Children from five up like to make figures from empty packaging, but glue and tape leave them stiff and are hard to undo. We need a craft robot building kit: connectors and stock packaging that a child puts together by hand into a standing robot. Its arms, feet and eyes are posed by hand, stay where they are put, and come apart for the next build. An overloaded joint should let go unharmed and go back together by hand. It is used indoors and dry.

The packaging is fixed. There is a sealed one-litre gable-top carton of 0.5 mm board, 95 x 70 mm in plan, with 141 mm walls, a 28.5 mm gable and, on top, a sealing fin 19 mm high and 1 mm thick. There are kraft cups, 62 mm across the rim, 43.5 mm across the base and 60 mm high, and white cups with a 40 mm base, which can be supplied cut to any height. Flat card may be added.

The buyer moulds small plastic parts and die-cuts card. Its moulds take at most four slides, and its packers do no assembly: pieces go loose into the box.

| Target | Value |
|---|---|
| Volume | 20,000 sets a year |
| Height in any pose | 360 mm at most |
| Mass, built | 130 g at most |
| Stands on a slope of | 5° |
| Arm swing, forward and back from straight out sideways | 80° each way |
| Arm lift and drop, when out sideways | 25° each |
| Both eyes together, to each side, up and down | 25° |
| A posed joint gives way by | 0.06 N m |
| Pull held by a connector on card of 0.4 mm or more | 2 N |
| Push to fit any card | 30 N at most |
| Toy safety | EN 71-1, over three years |

The designer's answer:

**What the joints have to hold**

The loads are small, but the friction needs a floor as well as a ceiling. At the 130 g limit each foot carries 0.64 N. If the hip sits 21 mm from the middle of the foot, that is 0.64 × 21 = 13 N mm. An arm of about 5 g with its weight 60 mm out puts 0.05 × 60 = 3 N mm on a shoulder, and an eye puts about 1 N mm on its mounting. The brief wants every joint to give way by 60 N mm. I aim for 25 to 60 N mm, which a child can turn and which holds the hips with a margin.

**A carton on two upturned cups**

The carton is the body, kraft cups are the feet and white cups are the eyes. A cup standing on its base reaches only 22 mm forward of its axis. Turned over, its rolled rim touches the table at a radius of 30 mm. With both arms ahead, the centre of mass lies about 9 mm forward and 130 mm up. Each foot is turned 6° about its hip, which brings it 2 mm forward. The rim then gives atan((30 + 2 − 9)/130) = 10° before tipping, and the base would give about 7°. Rim down wins, and the sunken base on top offers a place to attach.

A second cup under each foot, rim to rim with the first, would make longer legs, but it adds 60 mm and breaks the height limit with the eyes raised.

**One ball for eight joints**

A pinned hinge is simpler, but it gives one direction, and an arm has to swing, lift and twist. I use one 11.5 mm ball on a 5 mm neck everywhere: two hips, two shoulders and two balls for each eye. It snaps into an acetal socket 16 mm across, split into two jaws by a 7.6 mm slot. The lips reach 1.2 mm past the ball's centre, so an overload pulls the ball out, at an estimated 10 to 13 N, or 7 to 10 N at the shoulders, where the jaws are longer and looser.

The neck can also drop into the slot, which turns 30° of free tilt into a 95° swing. At the shoulders the slot lies level, for swinging the arms. At the hips and eyes it stands upright, so that a clip's neck can run straight down in it.

Acetal keeps more of its spring under constant load than polypropylene does. To soften the jaws, each socket has a bore 9 mm in diameter behind the seat, and the slot runs on as a 1.2 mm slit.

**Holding a socket on thin board**

A stud through the carton's side needs a hole cut by the child, and it puts its torque into the middle of a 0.5 mm panel. Instead, a soft strap goes round the carton, and each hip or shoulder socket stands on a plate under it. The plate is 66 x 20 x 1.7 mm and reaches the carton's stiff corners. There, 60 N mm about the plate's short axis becomes 60/66 = 0.9 N; on a 20 mm flange it would be 3 N. About the long axis it stays 3 N, shared by both ends.

The strap is a closed loop of TPE, Shore 70 A, 319.4 mm round inside on a carton of 325.7 mm. That 2 % stretch on a 53 mm² section, at about 5.5 MPa, gives 6 N of tension. Round the loop it presses with 2π × 6 = 38 N, so at a friction of 0.3 it resists about 11 N of sliding against a body of little more than 1 N. Both straps are alike.

Hip and shoulder joints differ in the way the slot runs. They are two mouldings, because the plate fits the strap only lengthwise. So the shoulder can also have its ball 1 mm further out, for the arm's swing, and a seat 0.1 mm wider, for an easier turn.

**One clip for fin, arm and eye**

A polypropylene U, 21 mm wide and 23.5 mm long, carries the ball on its bend. Along each edge one tooth of the front jaw presses the sheet between two of the rear jaw. The crests overlap by 0.4 mm, so even thin card opens the jaws. On 0.4 mm card they open 0.8 mm. At an estimated 8.4 N/mm that is 6.7 N of pinch, and with a friction of 0.3 on both faces the clip holds 4 N. Ramps of 23° lead the card in, and a 4 mm channel between the rows leaves room for a curved cup wall.

Each eye needs to reach forward from the fin. A special bracket would do it, but a short acetal joint with a socket at each end, 12 mm apart, links two ordinary clips. The eyes sit 59 mm apart. That leaves about 15 mm between cups 44 mm across at the cut edge, and keeps both fin clips inside the fin's rounded corners. The eye cups are bought cut to 25 mm.

**A foot clip that stands**

The same U on a foot would hang the weight on friction. The foot clip has a short jaw that stands on the cup's sunken bottom, while its barb presses the skirt against two ribs on the long jaw.

**Arms from one die**

Each arm is 1.5 mm kraft board cut by a steel-rule die, with one outline for both sides. The shank is 18 mm wide, to suit the clip. The forearm is bent 39°, so that twisting the arm at the shoulder points the claw up or down further than the 30° tilt alone. The claw is only a shape; it doesn't grip.

**Moulds and bought pieces**

At 20,000 sets, steel moulds make sense for the six connectors. The strap's mould is the most complex: it parts at mid-width, uses all four slides for the holes, and the loop is stretched off its core. The clips' channels are formed by a tongue, and the sockets are stripped off ball-ended pins. Carton, cups and eyes are bought. There is no motor, cable or battery.

**Building it and taking it apart**

The balls are snapped in on the bench, because an empty carton would dent. The child pushes the clips onto cups and arms, buttons the sockets through the straps from inside, then snaps in feet and arms with the plates backed by a hand. The shoulder strap goes up over the carton from below, then the hip strap. The finished eyes push onto the fin last. Everything comes off in reverse order.

**Check against the brief**

- **Volume:** 20,000 sets, met with one mould per connector and one die. The busiest mould makes 6 × 20,000 = 120,000 clips, one a minute over 2,000 hours.
- **Height:** met. It stands 296 mm tall, and about 321 mm with the stalks upright and the eyes tipped up.
- **Mass:** met, at 100 to 115 g by estimate.
- **Slope:** met by the sum above, at about 10° with the arms ahead.
- **Arm swing:** met. With the arm's flat side toward the carton it is 95° each way. With the flat side level, the clip's edge at 80° reaches 10.5 × sin 80° − 7.6 × cos 80° = 9.0 mm in from the ball, and the strap is 9.5 mm away. With the ball only as far out as a hip's, the strap would be 8.5 mm away and would stop the arm at about 76°.
- **Arm lift and drop:** met, 30° when out sideways. Past roughly 45° of swing the neck lies in the slot and lift shrinks to about 10°.
- **Eyes:** met, 30° each way. They can't both turn fully inward, because they touch.
- **Slip by 0.06 N m:** missed by a tight hip, on estimate; the rest is to be tested. Estimates are 23 to 47 N mm at nominal size. With ball and seat both 0.1 mm off, an eye joint may fall to 4.5 N mm, still above the 1.2 N mm it carries. A shoulder with a hip's seat might then need 61 N mm, so its seat is 0.1 mm wider. The friction goes with the lips' overlap on the ball, which at its tightest is 0.7 mm instead of 0.8: 61 × 0.7/0.8 = 53 N mm. At its loosest it is 0.3 mm, which gives 61 × 0.3/0.8 = 23 N mm, or about 19 on the longer jaws; an arm needs only 3 N mm. By the same rule a tight hip needs 47 × 0.8/0.6 = 63 N mm. Its seat must also become 0.1 mm wider, for 55 N mm, and 24 at its loosest; the model doesn't have this yet. What the acetal keeps after months under load must be measured: a hip needs 13.
- **Pull of 2 N:** to be tested. New clips should hold 4 N on 0.4 mm card, but polypropylene may lose half its pinch in months, which leaves no margin. The crests need 0.2 mm more overlap, not yet drawn: half would then be 2.5 N, and the arm's push about 24 N. The foot clip's hold has still to be worked out. The eye's 0.35 mm wall is below the rated range.
- **Push of 30 N:** to be tested; the arm is the worst, at an estimated 22 N.
- **Letting go unharmed:** not shown. The jaws' strain as a ball pulls out has to be worked out. A hip or shoulder goes back by hand with its strap off the carton.
- **EN 71-1:** to be tested. The clips' outer edges are rounded by 0.4 mm. The socket slots are bevelled by 0.5 mm at their ends and across their mouths, because a child's fingers meet them there, and plain edges would be as sharp as 62°. Only the 1.2 mm slits, too narrow for a finger, keep plain edges. The small pieces need the age warning.

One more open point: a ball in its socket spreads the jaws and arches the plate beneath, by an estimated 1.5 mm at a hip. The soft strap has to follow that; if samples show that it doesn't, its pocket must be arched to match.

design.py (build123d, millimetres) builds the pieces and their assembly, and ends with product, the parts list, where each made piece names the folder of its shop programs. Its other words: bodies: what moves as one, the first standing still; joins: how the copies of a body hold; joints: a tree, each at 0 in the pose drawn; flexible: thin and springy; order: each copy with the way it comes from, and how far; show: about six seconds of the product at work; yearly: how many are made in a year; spec: the ratings, loads, sizes and flows of such a product; drives: what moves each axis.

FILE: design.py
from math import cos, degrees, hypot, radians, sin, sqrt, tan

from build123d import *


# Carton
BOARD, SEAM_W = 0.5, 12  # the side seam is lapped inside the rear wall
CARTON_W, CARTON_D, WALL_H, CORNER_R, CREASE_R = 95, 70, 141, 2.5, 1
ROOF_RISE, FIN_H, FIN_R, GUSSET_IN = 28.5, 19, 6, 45

# Feet and eyes: paper cups
CUP_BOARD, SKIRT_T, CUP_LAP = 0.35, 0.9, 7  # the wall, the three pressed plies round the sunken bottom, the side seam
CUP_BASE_D, CUP_H, CUP_CONE, CUP_SKIRT, RIM_D = 43.5, 60, 7.5, 4.5, 1.8
EYE_D, EYE_L, EYE_CONE, EYE_SKIRT = 40, 25, 5, 2

# Ball and seat: the kit's own standard, with the same ball at every joint
BALL_D, NECK_D = 11.5, 5
SEAT_D = 11.35  # the jaws spring over the ball, which then slips at about 0.025 N m
LIP, LIP_TIGHT = 1.2, 0.25  # this far past the ball's centre they are this much too narrow
SLIP_TORQUE, CLIP_PULL = 0.06, 2  # ratings: N m by which a ball has slipped, N that a clip holds on sheet of 0.4 mm or more

# Joints: a slotted socket with a second one behind it, or with a plate for the strap
BELL_D, SEAT_PITCH, MOUTH_OUT = 16, 12, 1.9
WAIST_BLEND, SLOT_W = 3, 7.6
BORE_D, LEAD_IN = 9, 0.3  # behind the seat, and at its mouth
SLOT_BEVEL = 0.5  # at the slot's ends and across its mouth, where fingers meet it
SLIT_W = 1.2  # the slot runs on as a slit, so that jaws of acetal can spring
RELIEF_W = 8  # on a plate, the slit ends in a relief inside the strap: this length of plate is the jaws' spring
HIP_SEAT = (11.1, 0.6)  # SEAT_D and LIP_TIGHT of these softer jaws, which slip at 0.025 to 0.06 N m across the mouldings' scatter
SHOULDER_SEAT = (11.2, 0.5)  # 0.1 wider, as a tight shoulder would otherwise need 0.061 N m
PLATE_L, PLATE_W, PLATE_T, PLATE_R = 66, 20, 1.7, 4  # it lies under the strap and reaches the carton's stiff corners
DRAFT, EDGE_R = 0.6, 0.4
STEP = 0.1  # where a rib or a core runs out into a drafted wall

# Clips
CLIP_W, CLIP_L, BEND_D, CLIP_WALL = 21, 23.5, 9.6, 2
CLIP_CROWN = 7.6  # from the ball's centre to the bend
JAW_LEAN, JAW_CORNER_R = 5.5, 5.5
JAW_TAPER = 2.5  # the jaws thin toward their tips, so that they spring evenly and the mouth is wide
# Along each edge of the clip, one tooth of the front jaw presses the sheet between two of the rear jaw
TOOTH_DEPTH, TOOTH_PITCH = 9.5, 3  # from the bend's centre to the front teeth, and on to the rear ones
TOOTH_SPAN, TOOTH_W, TOOTH_LAND, RAMP = 17, 1.2, 0.4, 23  # over both rows; a sheet rides up the ramps
OVERLAP = 0.4  # the crests pass each other, so that the thinnest sheet opens the jaws
THICKEST, CHANNEL = 2, 4  # the sheet that clears the teeth's roots, and the room between the rows for a curved wall
STOP_W, STOP_T = 18, 1.2  # a rib inside the bend, on which the sheet's edge seats
BALL_CORE_D, BALL_CORE_L = 6.5, 7  # the ball is cored for an even wall
NECK_CORE_D, NECK_CORE_L = 2, 5.5  # the core tapers on into the neck
FOOT_CLIP_WALL, FOOT_CLIP_LEAN = 1.6, 1.5  # the foot clip's short jaw can spring, and its long one clears the cup's wall
SADDLE_SPAN, BARB_W, BARB_RISE = 15, 19, 1.8  # its two ribs outside the cup, and the barb inside the skirt
SADDLE_TIGHT, BARB_TIGHT = 0.3, 0.4  # each jaw springs by this much

# Strap
STRAP_W, STRAP_T, STRAP_EDGE_R, STRAP_DRAFT = 23, 2.3, 0.6, 1
HOLE_L, HOLE_H, HOLE_PITCH = 11, 6.5, 55
PAD_H, PAD_TOP, PAD_FOOT = 0.8, 16, 26
BOSS_H, BOSS_W, BOSS_BLEND = 3.3, 13, 4
STRAP_GRIP = 1  # short all round the carton: 2 % of stretch, about 6 N of tension
BUTTON_L, BUTTON_H, BUTTON_LEAD, BUTTON_GRIP = 16, 14, 0.8, 0.2  # the oval hole in each boss, nearly as long round as a socket

# Arm
ARM_T, SHANK_W, UPPER_ARM, ELBOW_D, ELBOW_BEND = 1.5, 18, 63, 30, 39
WRIST, KNUCKLE, THROAT, FINGER, FOREARM = 58, 64, 68, 77, 86  # from the elbow
CLAW_W, CLAW_GAP = 37, 22
DIE_R = 0.5  # at the outline's corners

# Places
SIDES = (-1, 1)  # odd copies are on the left, even ones on the right
CARTON_Z, HIP_Z, STRAP_PITCH = 52, 73.5, 66.5
HIP_X, SHOULDER_X = 60, 61  # further out at the shoulder, so that an arm's clip clears the strap at 80° of swing
EYE_PITCH, CUP_OUT = 59, 21  # between the eyes, and from a hip's ball to its cup's axis
TOE, EYE_UP = 6, 2  # each foot is turned forward about its ball, and each eye's clip is raised
POSE = {-1: dict(forward=58, up=-4, roll=-12), 1: dict(forward=68, up=10, roll=0)}  # the arms
TILT, SWING = 30, 95  # free tilt every way from a socket's axis, and the swing along its slot

SHOULDER_Z = HIP_Z + STRAP_PITCH
RIDGE_H = WALL_H + ROOF_RISE
BEND_R = BEND_D / 2 - CLIP_WALL
BEND_Z = -CLIP_CROWN - BEND_D / 2
TIP_Z = -CLIP_CROWN - CLIP_L
TOOTH_Z = BEND_Z - TOOTH_DEPTH
STOP_Z = TIP_Z + FIN_H
RAIL_END_Z = TIP_Z + 4 * EDGE_R
CUP_Z = CUP_H - HIP_Z  # from a hip's ball to the cup's upper edge
FLOOR_Z = CUP_Z - CUP_SKIRT
BARB_Z = FLOOR_Z + BARB_RISE
STALK_Z = CARTON_Z + RIDGE_H - TIP_Z
STRAP_IN = (CARTON_W - 2 * STRAP_GRIP, CARTON_D - 2 * STRAP_GRIP)
POCKET_X = STRAP_IN[0] / 2 + PLATE_T
UP = (Align.CENTER, Align.CENTER, Align.MIN)


def polar(r, angle, origin=(0, 0)):
    return origin[0] + r * cos(radians(angle)), origin[1] + r * sin(radians(angle))


def jaw(z):
    """Half the gap between the clip's jaws at z."""
    lean = radians(JAW_LEAN - JAW_TAPER)
    return BEND_R / cos(lean) - (BEND_Z - z) * tan(lean)


def ball_core():
    """Half section of the hollow in the ball."""
    top, knee = BALL_D / 2, BALL_D / 2 - BALL_CORE_L
    floor = knee - NECK_CORE_L
    with BuildSketch() as core:
        Polygon((0, top), (0, floor), (NECK_CORE_D / 2, floor), (BALL_CORE_D / 2 - BALL_CORE_L * tan(radians(2 * DRAFT)), knee), (BALL_CORE_D / 2, top), align=None)
    return core.sketch


def clip_body(wall, outer_lean, inner_lean, rear_end):
    """The U with its ball: the ball at the origin, the jaws toward -Z, the front jaw at -Y."""
    with BuildPart() as body:
        with BuildSketch(Plane.YZ):
            for r, angle, length, mode in ((BEND_D / 2, outer_lean, CLIP_L, Mode.ADD), (BEND_D / 2 - wall, inner_lean, CLIP_L + wall, Mode.SUBTRACT)):
                y, z = polar(r, -angle, (0, BEND_Z))
                end_y, end_z = polar(length, -90 - angle, (y, z))
                with BuildLine():
                    ThreePointArc((y, z), (0, BEND_Z + r), (-y, z))
                    Polyline((-y, z), (-end_y, end_z), (end_y, end_z), (y, z))
                make_face(mode=mode)
        extrude(amount=CLIP_W / 2, both=True, taper=DRAFT)
        with BuildSketch(Plane.XZ) as outline:
            with Locations((0, TIP_Z)):
                Rectangle(CLIP_W, -TIP_Z, align=(Align.CENTER, Align.MIN))
            fillet(outline.vertices().group_by(Axis.Y)[0], JAW_CORNER_R)
        extrude(amount=BEND_D, both=True, mode=Mode.INTERSECT)
        with Locations((0, 0, rear_end)):
            Box(CLIP_W, BEND_D, CLIP_L, align=(Align.CENTER, Align.MIN, Align.MAX), mode=Mode.SUBTRACT)
        rim = [f for f in body.faces() if abs(f.normal_at().Y) < 1e-3 and (abs(f.normal_at().X) > 0.1 or f.center().Z < rear_end + 0.1)]
        fillet([e for e in body.edges() if sum(e in f.edges() for f in rim) == 1], EDGE_R)
        Sphere(BALL_D / 2)
        Cylinder(NECK_D / 2, CLIP_CROWN + wall - EDGE_R, align=(Align.CENTER, Align.CENTER, Align.MAX))
        neck = body.faces().filter_by(GeomType.CYLINDER).sort_by(Axis.Z)[-1]
        fillet(neck.edges().filter_by(GeomType.LINE, reverse=True), EDGE_R)
        revolve(Plane.YZ * ball_core(), Axis.Z, mode=Mode.SUBTRACT)
    return body.part


def channel():
    """The room between the two rows of teeth, from the clip's mouth to the last tooth."""
    with BuildPart() as room:
        with BuildSketch(Plane.XY.offset(TIP_Z)):
            Rectangle(TOOTH_SPAN - 2 * TOOTH_W, CHANNEL)
        extrude(amount=TOOTH_Z + TOOTH_PITCH + TOOTH_LAND - TIP_Z, taper=DRAFT)
    return room.part


def ramp(rise):
    """The length over which a tooth leads a sheet in."""
    return rise / tan(radians(RAMP))


def make_clip():
    """For a sheet in the plane y = 0."""
    crest, root = -OVERLAP / 2 - TOOTH_SPAN / 2 * tan(radians(DRAFT)), jaw(RAIL_END_Z) + STEP
    with BuildPart() as clip:
        add(clip_body(CLIP_WALL, JAW_LEAN, JAW_LEAN - JAW_TAPER, TIP_Z))
        for side, teeth in ((-1, [TOOTH_Z]), (1, [TOOTH_Z + TOOTH_PITCH, TOOTH_Z - TOOTH_PITCH])):
            # A rail that runs out toward the mouth, and its teeth: ramps in front, square behind
            with BuildSketch(Plane.YZ):
                corners = []
                for top in (z + TOOTH_LAND / 2 for z in teeth):
                    corners += [(THICKEST / 2, top), (crest, top), (crest, top - TOOTH_LAND), (THICKEST / 2, top - TOOTH_LAND - ramp(THICKEST / 2 - crest))]
                corners[0] = (BEND_R, corners[0][1])
                corners += [(root, RAIL_END_Z), (root + EDGE_R, RAIL_END_Z)]
                Polygon(*[(side * y, z) for y, z in corners[::side]], align=None)
            extrude(amount=TOOTH_SPAN / 2, both=True, taper=DRAFT)
        add(channel(), mode=Mode.SUBTRACT)
        with BuildSketch(Plane.YZ):
            with Locations((0, STOP_Z)):
                Rectangle(STOP_T, BEND_Z + BEND_R + EDGE_R - STOP_Z, align=(Align.CENTER, Align.MIN))
        extrude(amount=STOP_W / 2, both=True, taper=DRAFT)
    return clip.part


def cup_radius(z):
    """Of a foot's outside, at z from its hip's ball."""
    return CUP_BASE_D / 2 + (CUP_Z - z) * tan(radians(CUP_CONE))


def saddle_room():
    """What a foot clip leaves free beside its long jaw: the cup's cone, and the gap between the saddle's ribs."""
    top, bottom = CUP_Z + EDGE_R, TIP_Z - EDGE_R
    with BuildPart() as room:
        with Locations((0, CUP_OUT + SADDLE_TIGHT, bottom)):
            Cone(cup_radius(bottom), cup_radius(top), top - bottom, align=UP)
        with BuildSketch(Plane.XY.offset(bottom)):
            Rectangle(SADDLE_SPAN - 2 * TOOTH_W, BEND_D - 2 * (FOOT_CLIP_WALL - STEP))
        extrude(amount=top - bottom, taper=DRAFT)
        split(bisect_by=Plane.XZ.offset(-THICKEST / 2 - SADDLE_TIGHT))
    return room.part


def make_foot_clip():
    """For a whole cup. The short rear jaw stands on the cup's sunken bottom, and its barb presses the skirt against a saddle on the front jaw."""
    reach, root = THICKEST / 2 + SADDLE_TIGHT - STEP, BEND_D / 2 - FOOT_CLIP_WALL + LEAD_IN
    # The barb is straight, so that its two ends bite into the curved skirt
    crest = CUP_OUT - sqrt((cup_radius(BARB_Z) - SKIRT_T) ** 2 - BARB_W ** 2 / 4) - BARB_TIGHT - BARB_W / 2 * tan(radians(DRAFT))
    with BuildPart() as clip:
        add(clip_body(FOOT_CLIP_WALL, FOOT_CLIP_LEAN, 0, FLOOR_Z))
        # Saddle: two ribs that follow the cup's cone
        with BuildSketch(Plane.YZ):
            Polygon((reach, CUP_Z), (-root, CUP_Z), (-root, TIP_Z + EDGE_R * 2), (reach, TIP_Z + EDGE_R * 2 + ramp(reach + root)), align=None)
        extrude(amount=SADDLE_SPAN / 2, both=True, taper=DRAFT)
        add(saddle_room(), mode=Mode.SUBTRACT)
        with BuildSketch(Plane.YZ):
            top, sole = BARB_Z + TOOTH_LAND, root + EDGE_R
            Polygon((crest, top), (crest, BARB_Z), (crest + BARB_RISE * tan(radians(RAMP)), FLOOR_Z), (sole, FLOOR_Z), (sole, top), align=None)
        extrude(amount=BARB_W / 2, both=True, taper=DRAFT)
    return clip.part


def joint_outline():
    """Half section of two bells about their waist, the axis along Y."""
    with BuildSketch() as outline:
        with GridLocations(0, SEAT_PITCH, 1, 2):
            Circle(BELL_D / 2)
        Rectangle(BELL_D, SEAT_PITCH + 2 * MOUTH_OUT, align=(Align.MIN, Align.CENTER), mode=Mode.INTERSECT)
        fillet(outline.vertices().sort_by_distance((BELL_D / 2, 0, 0))[0], WAIST_BLEND)
        fillet(outline.vertices().group_by(Axis.X)[-1], LEAD_IN)
    return outline.sketch


def seat_outline(floor, seat_d=SEAT_D, lip_tight=LIP_TIGHT):
    """Half section of one seat with its lip, lead-in and bore, the ball's centre at the origin."""
    r, mouth, back = seat_d / 2, sqrt(BALL_D ** 2 / 4 - LIP ** 2) - lip_tight / 2, -sqrt(seat_d ** 2 - BORE_D ** 2) / 2
    with BuildSketch() as outline:
        with BuildLine():
            RadiusArc((BORE_D / 2, back), (r, 0), -r)
            Polyline((r, 0), (mouth, LIP), (mouth + LEAD_IN, MOUTH_OUT), (0, MOUTH_OUT), (0, floor),
                     (BORE_D / 2 - (back - floor) * tan(radians(DRAFT)), floor), (BORE_D / 2, back))
        make_face()
    return outline.sketch


def slot_bevel():
    """What comes off a slot's outer edges, at both its ends and across its mouth. The slot runs along Y, the ball's centre at the origin."""
    end = sqrt(BELL_D ** 2 - SLOT_W ** 2) / 2
    with BuildPart() as room:
        for out in (-2 * SLOT_BEVEL, SLOT_BEVEL):
            with BuildSketch(Plane.XZ.offset(end + out)):
                with Locations((0, SEAT_PITCH / 2)):
                    SlotCenterToCenter(SEAT_PITCH, SLOT_W + 3 * (out + SLOT_BEVEL), rotation=90)
        loft(ruled=True)
        mirror(about=Plane.XZ)
        with BuildSketch(Plane.XZ):
            low, high = SLOT_W / 2 - SLOT_BEVEL, SLOT_W / 2 + 2 * SLOT_BEVEL
            Polygon((-low, MOUTH_OUT - 2 * SLOT_BEVEL), (low, MOUTH_OUT - 2 * SLOT_BEVEL), (high, MOUTH_OUT + SLOT_BEVEL), (-high, MOUTH_OUT + SLOT_BEVEL), align=None)
        extrude(amount=BELL_D, both=True)
    return room.part


def make_joint():
    """One seat, at the origin, opens toward +Z and the other toward -Z. The slots run along Y, and a slit joins them at +Y."""
    waist = Plane.XZ.shift_origin((0, 0, -SEAT_PITCH / 2))
    with BuildPart() as joint:
        revolve(waist * joint_outline(), Axis.Z)
        for plane in (Plane.XZ, Plane((0, 0, -SEAT_PITCH), (1, 0, 0), (0, 1, 0))):
            revolve(plane * seat_outline(-SEAT_PITCH / 2), Axis.Z, mode=Mode.SUBTRACT)
        with BuildSketch(waist):
            with GridLocations(0, 2 * SEAT_PITCH, 1, 2):
                SlotCenterToCenter(SEAT_PITCH, SLOT_W, rotation=90)
        extrude(amount=BELL_D, both=True, mode=Mode.SUBTRACT)
        add(slot_bevel(), mode=Mode.SUBTRACT)
        add(Pos(0, 0, -SEAT_PITCH) * Rot(X=180) * slot_bevel(), mode=Mode.SUBTRACT)
        with BuildSketch(waist):
            Rectangle(SLIT_W, SEAT_PITCH)
        extrude(amount=-BELL_D, taper=-DRAFT, mode=Mode.SUBTRACT)
    return joint.part


def strap_joint(turn, ball_x, seat):
    """One socket on a plate. The seat is at the origin and opens toward +Z, the slot runs along Y, and the plate lies at turn from X."""
    plate_z = CARTON_W / 2 + PLATE_T - ball_x  # from the ball to the face of the plate
    waist = Plane.XZ.shift_origin((0, 0, -SEAT_PITCH / 2))
    with BuildPart() as joint:
        # Plate, drafted toward both ends of the slot
        with BuildSketch(Plane.XY.offset(plate_z)):
            RectangleRounded(PLATE_L, PLATE_W, PLATE_R, rotation=turn)
        extrude(amount=-PLATE_T)
        with BuildSketch(Plane.YZ):
            Polygon((0, plate_z), polar(PLATE_L, -DRAFT, (0, plate_z)), polar(PLATE_L, 180 + DRAFT, (0, plate_z)), align=None)
            with Locations((0, plate_z - PLATE_L * sin(radians(DRAFT)))):
                Rectangle(2 * PLATE_L, PLATE_T, align=(Align.CENTER, Align.MAX))
        extrude(amount=PLATE_L, both=True, mode=Mode.INTERSECT)
        fillet(joint.edges().filter_by(lambda e: e.bounding_box().min.Z > plate_z - PLATE_T / 2 and e.center().Z < plate_z - 1e-3), EDGE_R)
        # An oval collar keys it in the strap's hole, and runs into the bell's waist
        with BuildSketch(Plane.XY.offset(plate_z - EDGE_R)):
            Ellipse(BUTTON_L / 2 + BUTTON_GRIP, BUTTON_H / 2 + BUTTON_GRIP, rotation=turn)
        extrude(amount=EDGE_R + STRAP_T - STRAP_GRIP)
        with BuildPart(mode=Mode.PRIVATE) as bell:
            revolve(waist * joint_outline(), Axis.Z)
            split(bisect_by=Plane.XY.offset(-SEAT_PITCH / 2))
        loft([joint.faces().sort_by(Axis.Z)[-1], bell.faces().sort_by(Axis.Z)[0]], ruled=True)
        add(bell.part)
        revolve(Plane.XZ * seat_outline(plate_z, *seat), Axis.Z, mode=Mode.SUBTRACT)
        with BuildSketch(Plane.XZ):
            with Locations((0, SEAT_PITCH / 2)):
                SlotCenterToCenter(SEAT_PITCH, SLOT_W, rotation=90)
        extrude(amount=BELL_D, both=True, mode=Mode.SUBTRACT)
        add(slot_bevel(), mode=Mode.SUBTRACT)
        with BuildSketch(Plane.XZ):
            with Locations((0, plate_z + STEP + SLIT_W / 2)):
                Rectangle(SLIT_W, -plate_z, align=(Align.CENTER, Align.MIN))
                SlotOverall(RELIEF_W, SLIT_W)
        extrude(amount=BELL_D, both=True, taper=-DRAFT, mode=Mode.SUBTRACT)
    return joint.part


def make_hip_joint():
    """Its slot stands upright, across the strap."""
    return strap_joint(0, HIP_X, HIP_SEAT)


def make_shoulder_joint():
    """Its slot lies level, along the strap."""
    return strap_joint(90, SHOULDER_X, SHOULDER_SEAT)


def button_hole():
    """The hole in the strap's right boss, with its lead-in on the inside."""
    inside = Plane.YZ.offset(POCKET_X)
    with BuildPart() as room:
        for depth, wider in ((0, BUTTON_LEAD / 2), (BUTTON_LEAD, 0)):
            with BuildSketch(inside.offset(depth)):
                Ellipse(BUTTON_L / 2 + wider, BUTTON_H / 2 + wider)
        loft(ruled=True)
        extrude(room.faces().sort_by(Axis.X)[-1], STRAP_T + BOSS_H)
    return room.part


def make_strap():
    """A closed loop of Shore 70 A, drawn as moulded: shorter than the carton's girth. Its rear repeats its front."""
    x, y = POCKET_X + STRAP_T, STRAP_IN[1] / 2 + STRAP_T
    with BuildSketch() as pads:
        with Locations((-HOLE_PITCH / 2, y), (HOLE_PITCH / 2, y)):
            Polygon((-PAD_FOOT / 2, 0), (PAD_FOOT / 2, 0), (PAD_TOP / 2, PAD_H), (-PAD_TOP / 2, PAD_H), align=None)
    with BuildSketch() as boss:
        with BuildLine():
            ThreePointArc((x, -BOSS_W / 2), (x + BOSS_H, 0), (x, BOSS_W / 2))
            Line((x, BOSS_W / 2), (x, -BOSS_W / 2))
        make_face()
    with BuildPart() as strap:
        with BuildSketch() as plan:
            RectangleRounded(2 * x, 2 * y, CORNER_R + STRAP_T)
            with PolarLocations(0, 2):
                add([pads.sketch, boss.sketch])
            fillet([v for v in plan.vertices() if abs(v.X) < (HOLE_PITCH + PAD_FOOT) / 2 + 0.1], PAD_TOP)
            fillet([v for v in plan.vertices() if abs(abs(v.Y) - BOSS_W / 2) < 1e-3], BOSS_BLEND)
            RectangleRounded(*STRAP_IN, CORNER_R - STRAP_GRIP, mode=Mode.SUBTRACT)
        extrude(amount=STRAP_W / 2, both=True, taper=STRAP_DRAFT)
        fillet([e for e in strap.edges() if abs(abs(e.center().Z) - STRAP_W / 2) < 1e-3], STRAP_EDGE_R)
        with BuildSketch(Plane.XZ):
            with GridLocations(HOLE_PITCH, 0, 2, 1):
                Ellipse(HOLE_L / 2, HOLE_H / 2)
        extrude(amount=CARTON_D, both=True, mode=Mode.SUBTRACT)
        # A pocket in each side takes a joint's plate, flush with the inside
        with BuildSketch(Plane.YZ):
            RectangleRounded(PLATE_L, PLATE_W, PLATE_R)
        extrude(amount=POCKET_X, both=True, mode=Mode.SUBTRACT)
        with PolarLocations(0, 2):
            add(button_hole(), mode=Mode.SUBTRACT)
    return strap.part


def arm_corners():
    """Corners of the forearm and claw, along it from the elbow."""
    half = [(0, SHANK_W / 2), (WRIST, SHANK_W / 2), (KNUCKLE, CLAW_W / 2), (FOREARM, CLAW_W / 2), (FOREARM, CLAW_GAP / 2), (FINGER, CLAW_GAP / 2)]
    return [(x, -y) for x, y in half] + [(THROAT, 0)] + half[::-1]


def make_arm():
    """Root at the origin, upper arm along X, the forearm bent toward +Y."""
    with BuildPart() as arm:
        with BuildSketch() as outline:
            Rectangle(UPPER_ARM, SHANK_W, align=(Align.MIN, Align.CENTER))
            with Locations(Location((UPPER_ARM, 0), ELBOW_BEND)):
                Circle(ELBOW_D / 2)
                Polygon(*arm_corners(), align=None)
            fillet([v for e in outline.edges().filter_by(GeomType.LINE) for v in e.vertices()], DIE_R)
        extrude(amount=ARM_T)
    return arm.part


def paper_cup(base_d, height, cone, skirt):
    """Its base on z = 0, widening toward -Z, its side seam at +Y."""
    def wall(depth, thick=0.0):
        return base_d / 2 + depth * tan(radians(cone)) - thick, -depth

    floor, lap = skirt + CUP_BOARD, degrees(2 * CUP_LAP / base_d)
    with BuildPart() as cup:
        with BuildSketch(Plane.XZ) as section:
            Polygon(wall(0), wall(0, SKIRT_T), wall(skirt, SKIRT_T), (0, -skirt), (0, -floor), wall(floor, CUP_BOARD), wall(height, CUP_BOARD), wall(height), align=None)
            fillet(section.vertices().group_by(Axis.Y)[-1], CUP_BOARD)
        revolve(axis=Axis.Z)
        with BuildSketch(Plane.XZ.rotated((0, 0, 90 - lap / 2))):
            Polygon(wall(floor, CUP_BOARD / 2), wall(floor, 2 * CUP_BOARD), wall(height, 2 * CUP_BOARD), wall(height, CUP_BOARD / 2), align=None)
        revolve(axis=Axis.Z, revolution_arc=lap)
    return cup.part


def make_cup():
    """A stock cup, whole and upside down."""
    wall_h = CUP_H - RIM_D / 2
    with BuildPart() as cup:
        add(paper_cup(CUP_BASE_D, wall_h, CUP_CONE, CUP_SKIRT))
        # Rolled rim
        with BuildSketch(Plane.XZ):
            with Locations((cup_radius(CUP_Z - wall_h) - CUP_BOARD + RIM_D / 2, -wall_h)):
                Circle(RIM_D / 2)
                Circle(RIM_D / 2 - CUP_BOARD, mode=Mode.SUBTRACT)
                Polygon((0, 0), polar(RIM_D, 110), polar(RIM_D, 170), align=None, mode=Mode.SUBTRACT)
        revolve(axis=Axis.Z)
    return cup.part


def make_eye():
    """The base of a white cup."""
    return paper_cup(EYE_D, EYE_L, EYE_CONE, EYE_SKIRT)


def make_carton():
    """A stock carton, empty and sealed, its bottom on z = 0."""
    x, y = CARTON_W / 2, CARTON_D / 2
    under = BOARD * hypot(y, ROOF_RISE) / y  # from the roof's outside straight down to its inside
    with BuildPart() as carton:
        # Gussets, folded in under the roof
        with BuildSketch(Plane.XZ):
            Polygon((x, WALL_H), (x - GUSSET_IN, RIDGE_H), (x - GUSSET_IN, RIDGE_H - under), (x - under, WALL_H - EDGE_R / 4), (x, WALL_H - EDGE_R / 4), align=None)
            mirror(about=Plane.YZ)
        extrude(amount=y, both=True)
        with BuildSketch(Plane.YZ):
            Polygon((y, 0), (y, WALL_H), (0, RIDGE_H), (-y, WALL_H), (-y, 0), align=None)
        extrude(amount=x, both=True, mode=Mode.INTERSECT)
        # Roof
        with BuildSketch(Plane.YZ):
            Polygon((y, WALL_H), (0, RIDGE_H), (-y, WALL_H), (-y, WALL_H - under), (0, RIDGE_H - under), (y, WALL_H - under), align=None)
        extrude(amount=x, both=True)
        with BuildSketch():
            RectangleRounded(CARTON_W, CARTON_D, CORNER_R)
        extrude(amount=RIDGE_H, mode=Mode.INTERSECT)
        # Fin of two layers
        with BuildSketch(Plane.XZ) as fin:
            with Locations((0, RIDGE_H - under)):
                Rectangle(CARTON_W, FIN_H + under, align=(Align.CENTER, Align.MIN))
            fillet(fin.vertices().group_by(Axis.Y)[-1], FIN_R)
        extrude(amount=BOARD, both=True)
        # Walls with their seam, and the bottom of two layers
        with BuildSketch():
            RectangleRounded(CARTON_W, CARTON_D, CORNER_R)
        extrude(amount=2 * BOARD)
        with BuildSketch():
            RectangleRounded(CARTON_W, CARTON_D, CORNER_R)
            RectangleRounded(CARTON_W - 2 * BOARD, CARTON_D - 2 * BOARD, CORNER_R - BOARD, mode=Mode.SUBTRACT)
            with Locations((x - CORNER_R, y)):
                Rectangle(SEAM_W, 2 * BOARD, align=Align.MAX)
        extrude(amount=WALL_H)
        fillet(carton.edges().group_by(Axis.Z)[0], CREASE_R)
    return carton.part


def frame(origin, x, z):
    return Plane(origin, x, z).location


def hip_ball(side):
    return side * HIP_X, 0, HIP_Z


def shoulder_ball(side):
    return side * SHOULDER_X, 0, SHOULDER_Z


def stalk_ball(side):
    return side * EYE_PITCH / 2, 0, STALK_Z


def eye_ball(side):
    return side * EYE_PITCH / 2, -SEAT_PITCH, STALK_Z


def foot_clip(side):
    """At the hip's ball: Y toward the cup's axis, Z up."""
    return Location(hip_ball(side), (0, 0, -side * (90 + TOE)))


def arm_frame(side):
    """At the shoulder's ball: X along the clip, Y toward the inside of the elbow, Z out of the arm's front."""
    pose = POSE[side]
    level = frame((0, 0, 0), (side, 0, 0), (0, -1, 0))
    return Pos(shoulder_ball(side)) * Rot(Z=-side * pose["forward"]) * Rot(Y=-side * pose["up"]) * Rot(X=pose["roll"]) * level


def arm_way(side):
    return Plane(arm_frame(side)).x_dir


def arm_place(side):
    """Its root lies square on the clip's stop."""
    return arm_frame(side) * Pos(-STOP_Z, 0, -ARM_T / 2)


def eye_clip(side):
    return frame(eye_ball(side), (-1, 0, 0), (0, 1, 0)) * Rot(X=EYE_UP)


def eye_place(side):
    """Its cut edge lies on the clip's stop, and its lower wall sags between the two rows of teeth."""
    r = EYE_D / 2 + EYE_L * tan(radians(EYE_CONE))
    sag = r - sqrt(r ** 2 - (TOOTH_SPAN - TOOTH_W) ** 2 / 4) + CUP_BOARD / 2
    return eye_clip(side) * Pos(0, -sag, STOP_Z) * Rot(X=-EYE_CONE) * Pos(0, r, -EYE_L) * Rot(Y=180)


if __name__ == "__main__":
    carton, strap, cup, arm, eye = make_carton(), make_strap(), make_cup(), make_arm(), make_eye()
    hip_joint, shoulder_joint, joint = make_hip_joint(), make_shoulder_joint(), make_joint()
    clip, short_clip = make_clip(), make_foot_clip()
    assembly = Compound(children=[
        Location((0, 0, CARTON_Z)) * carton,  # Carton-1
        *[Location((0, 0, z)) * strap for z in (HIP_Z, SHOULDER_Z)],  # Strap
        *[frame(hip_ball(side), (0, 1, 0), (side, 0, 0)) * hip_joint for side in SIDES],  # Hip joint
        *[frame(shoulder_ball(side), (0, 0, 1), (side, 0, 0)) * shoulder_joint for side in SIDES],  # Shoulder joint
        *[frame(eye_ball(side), (1, 0, 0), (0, -1, 0)) * joint for side in SIDES],  # Joint
        *[foot_clip(side) * short_clip for side in SIDES],  # Foot clip
        *[arm_frame(side) * frame((0, 0, 0), (0, 1, 0), (-1, 0, 0)) * clip for side in SIDES],  # Clip
        *[eye_clip(side) * clip for side in SIDES],  # Clip
        *[Location(stalk_ball(side)) * clip for side in SIDES],  # Clip
        *[foot_clip(side) * Pos(0, CUP_OUT, CUP_Z) * Rot(Z=side * 90) * cup for side in SIDES],  # Cup
        *[arm_place(side) * arm for side in SIDES],  # Arm
        *[eye_place(side) * eye for side in SIDES],  # Eye
    ])


def put(copy, way, travel):
    return {"put": [copy], "from": list(way), "travel": travel}


def ball_joint(name, on, moves, at, axis, tilt, lean, after, pair):
    """Set by hand, and held by the socket's friction; lean runs along the socket's slot."""
    # The twist has no stop, and tilt and lean go on past these ranges until the neck or a neighbour meets something
    return {"name": name, "type": "ball", "on": on, "moves": moves, "at": list(at), "axis": list(axis), "after": after,
            "range": {"tilt": sorted(tilt), "lean": sorted(lean), "turn": [-180, 180]}, "holds_by": pair}


bodies, joins, joints = {"body": ["Carton-1"]}, [], []
groups, hip_belt, shoulder_belt, eyes = [], [{"put": ["Strap-1"]}], [{"put": ["Strap-2"]}], []
for k, side, name, other in ((1, -1, "left", "right"), (2, 1, "right", "left")):
    hip, shoulder, stalk, cup_clip = f"Hip joint-{k}", f"Shoulder joint-{k}", f"Joint-{k}", f"Foot clip-{k}"
    arm_clip, lid_clip, fin_clip = (f"Clip-{k + n}" for n in (0, 2, 4))
    bodies[f"{name} foot"] = [cup_clip, f"Cup-{k}"]
    bodies[f"{name} arm"] = [arm_clip, f"Arm-{k}"]
    bodies[f"{name} stalk"] = [stalk]
    bodies[f"{name} eye"] = [lid_clip, f"Eye-{k}"]
    joins += [
        [f"Strap-{k}", "Carton-1", "press"],  # stretched on; its tension also presses the joints' plates onto the carton
        [hip, "Strap-1", "snap"], [shoulder, "Strap-2", "snap"],
        [cup_clip, f"Cup-{k}", "clamp"], [arm_clip, f"Arm-{k}", "clamp"], [lid_clip, f"Eye-{k}", "clamp"], [fin_clip, "Carton-1", "clamp"]]
    # A limb tilts fully once its neck is out of the slot; a stalk or an eye turns right round once the other is out of its way
    forward, up = POSE[side]["forward"], POSE[side]["up"]
    straight = -side * forward
    joints += [
        # The hip's axis is plumb; its slight slant only names the way of the slot
        {**ball_joint(f"{name} hip", "body", f"{name} foot", hip_ball(side), (side * 0.001, 0, -1), (-TILT, TILT), (side * (90 - SWING), side * (90 + TILT)),
                      {f"{name} hip.lean": side * 90}, [cup_clip, hip]), "lifted": True},
        ball_joint(f"{name} shoulder", "body", f"{name} arm", shoulder_ball(side), arm_way(side), (-TILT, TILT), (straight - SWING, straight + SWING),
                   {f"{name} shoulder.lean": straight, f"{name} shoulder.tilt": -up}, [arm_clip, shoulder]),
        # The stalk's tilt is its swivel about the fin clip's neck
        ball_joint(f"{name} stalk", "body", f"{name} stalk", stalk_ball(side), (0, -1, 0), (-180, 180), (90 - SWING, 90 + SWING),
                   {f"{name} stalk.lean": 90, f"{other} stalk.tilt": -side * 90}, [fin_clip, stalk]),
        ball_joint(f"{name} eye", f"{name} stalk", f"{name} eye", eye_ball(side), (0, -1, 0), (-TILT, TILT), (-TILT, 90),
                   {f"{other} eye.turn": side * 90}, [lid_clip, stalk])]
    # Every ball is snapped in on the bench; the carton takes only the finished belts and eyes
    along_cup = Plane(foot_clip(side) * Rot(X=-CUP_CONE)).z_dir
    groups += [
        {"group": f"{name} foot", "steps": [{"put": [f"Cup-{k}"]}, put(cup_clip, along_cup, 25)]},
        {"group": f"{name} arm", "steps": [{"put": [f"Arm-{k}"]}, put(arm_clip, -arm_way(side), 25)]},
        {"group": f"{name} eye", "steps": [{"put": [stalk]}, put(fin_clip, (0, 1, 0), 15), put(lid_clip, (0, -1, 0), 15),
                                           put(f"Eye-{k}", -Plane(eye_clip(side)).z_dir, 25)]}]
    hip_belt += [put(hip, (-side, 0, 0), 25), put(f"@{name} foot", (side, 0, 0), 20)]
    shoulder_belt += [put(shoulder, (-side, 0, 0), 25), put(f"@{name} arm", (side, 0, 0), 20)]
    eyes += [put(f"@{name} eye", (0, 0, 1), 25)]
order = [*groups, {"group": "hip belt", "steps": hip_belt}, {"group": "shoulder belt", "steps": shoulder_belt},
         {"put": ["Carton-1"]}, put("@shoulder belt", (0, 0, -1), 110), put("@hip belt", (0, 0, -1), 40), *eyes]

# The figure has no motor, cable, board or battery: a hand poses it.
product = {
    "name": "Craft robot",
    "yearly": 20000,
    "pieces": {
        "Strap": {"folder": "strap", "material": "TPE", "finish": "#fcd93c plastic"},
        # The jaws of the joints and of the clips spring, and are drawn as moulded
        "Hip joint": {"folder": "hip_joint", "material": "acetal (POM)", "finish": "#c4281c plastic"},
        "Shoulder joint": {"folder": "shoulder_joint", "material": "acetal (POM)", "finish": "#c4281c plastic"},
        "Joint": {"folder": "joint", "material": "acetal (POM)", "finish": "#c4281c plastic"},
        "Foot clip": {"folder": "foot_clip", "material": "PP", "finish": "#f99c35 plastic", "flexible": True},
        "Clip": {"folder": "clip", "material": "PP", "finish": "#f99c35 plastic", "flexible": True},
        "Arm": {"folder": "arm", "material": "card", "finish": "#b58f63 paper"},
        # Stock packaging
        "Carton": {"bought": "gable-top carton 1 l, 95 x 70, empty and sealed", "material": "card", "finish": "#f4eeea paper", "grams": 26},
        "Cup": {"bought": "kraft paper cup 4 oz, 62 x 60", "material": "card", "finish": "#cdbba8 paper", "grams": 3.5},
        "Eye": {"bought": "white paper cup, base 40, cut to 25 high", "material": "card", "finish": "#f4eeea paper", "grams": 1.4},
    },
    "bodies": bodies,
    "joins": joins,
    "joints": joints,
    "drives": [],
    "order": order,
    "show": [
        {"move": {"left stalk.tilt": 25, "right stalk.tilt": 25, "left eye.tilt": 15, "right eye.tilt": 15,
                  "left shoulder.lean": POSE[-1]["forward"], "right shoulder.lean": -POSE[1]["forward"]}, "seconds": 1},
        {"move": {"left stalk.tilt": -25, "right stalk.tilt": -25, "left eye.tilt": -15, "right eye.tilt": -15,
                  "left shoulder.turn": 180, "right shoulder.tilt": 25, "left hip.turn": 15, "right hip.turn": 15}, "seconds": 1.2},
        {"move": {"left shoulder.tilt": 25, "right shoulder.tilt": -25, "left hip.turn": -15, "right hip.turn": -15}, "seconds": 0.8},
        {"move": {"left stalk.tilt": 0, "right stalk.tilt": 0, "left eye.tilt": 0, "right eye.tilt": 0, "left stalk.lean": 30, "right stalk.lean": 30, "left eye.lean": -25, "right eye.lean": -25,
                  "left shoulder.tilt": -25, "right shoulder.tilt": 25, "left hip.turn": 15, "right hip.turn": 15}, "seconds": 0.8},
        {"move": {"left eye.lean": 25, "right eye.lean": 25, "left shoulder.turn": 0, "left shoulder.tilt": 0, "right shoulder.tilt": 0, "left hip.turn": 0, "right hip.turn": 0}, "seconds": 1.2},
        {"move": {"left stalk.lean": 0, "right stalk.lean": 0, "left eye.lean": 0, "right eye.lean": 0, "left shoulder.lean": 0, "right shoulder.lean": 0}, "seconds": 1},
    ],
    "spec": {"grams": 100, "size": [None, None, 292],
             # The ratings of the connectors. The card itself creases under a hand's full force
             "loads": [*[{"joint": f"{joint['name']}.turn", "newton_metres": SLIP_TORQUE} for joint in joints],
                       {"on": "Arm-1", "newtons": CLIP_PULL, "way": list(arm_way(-1)), "at": list((arm_place(-1) * Pos(UPPER_ARM, 0)).position)},
                       {"on": "Clip-5", "newtons": CLIP_PULL, "way": [0, 0, 1]}]},
}
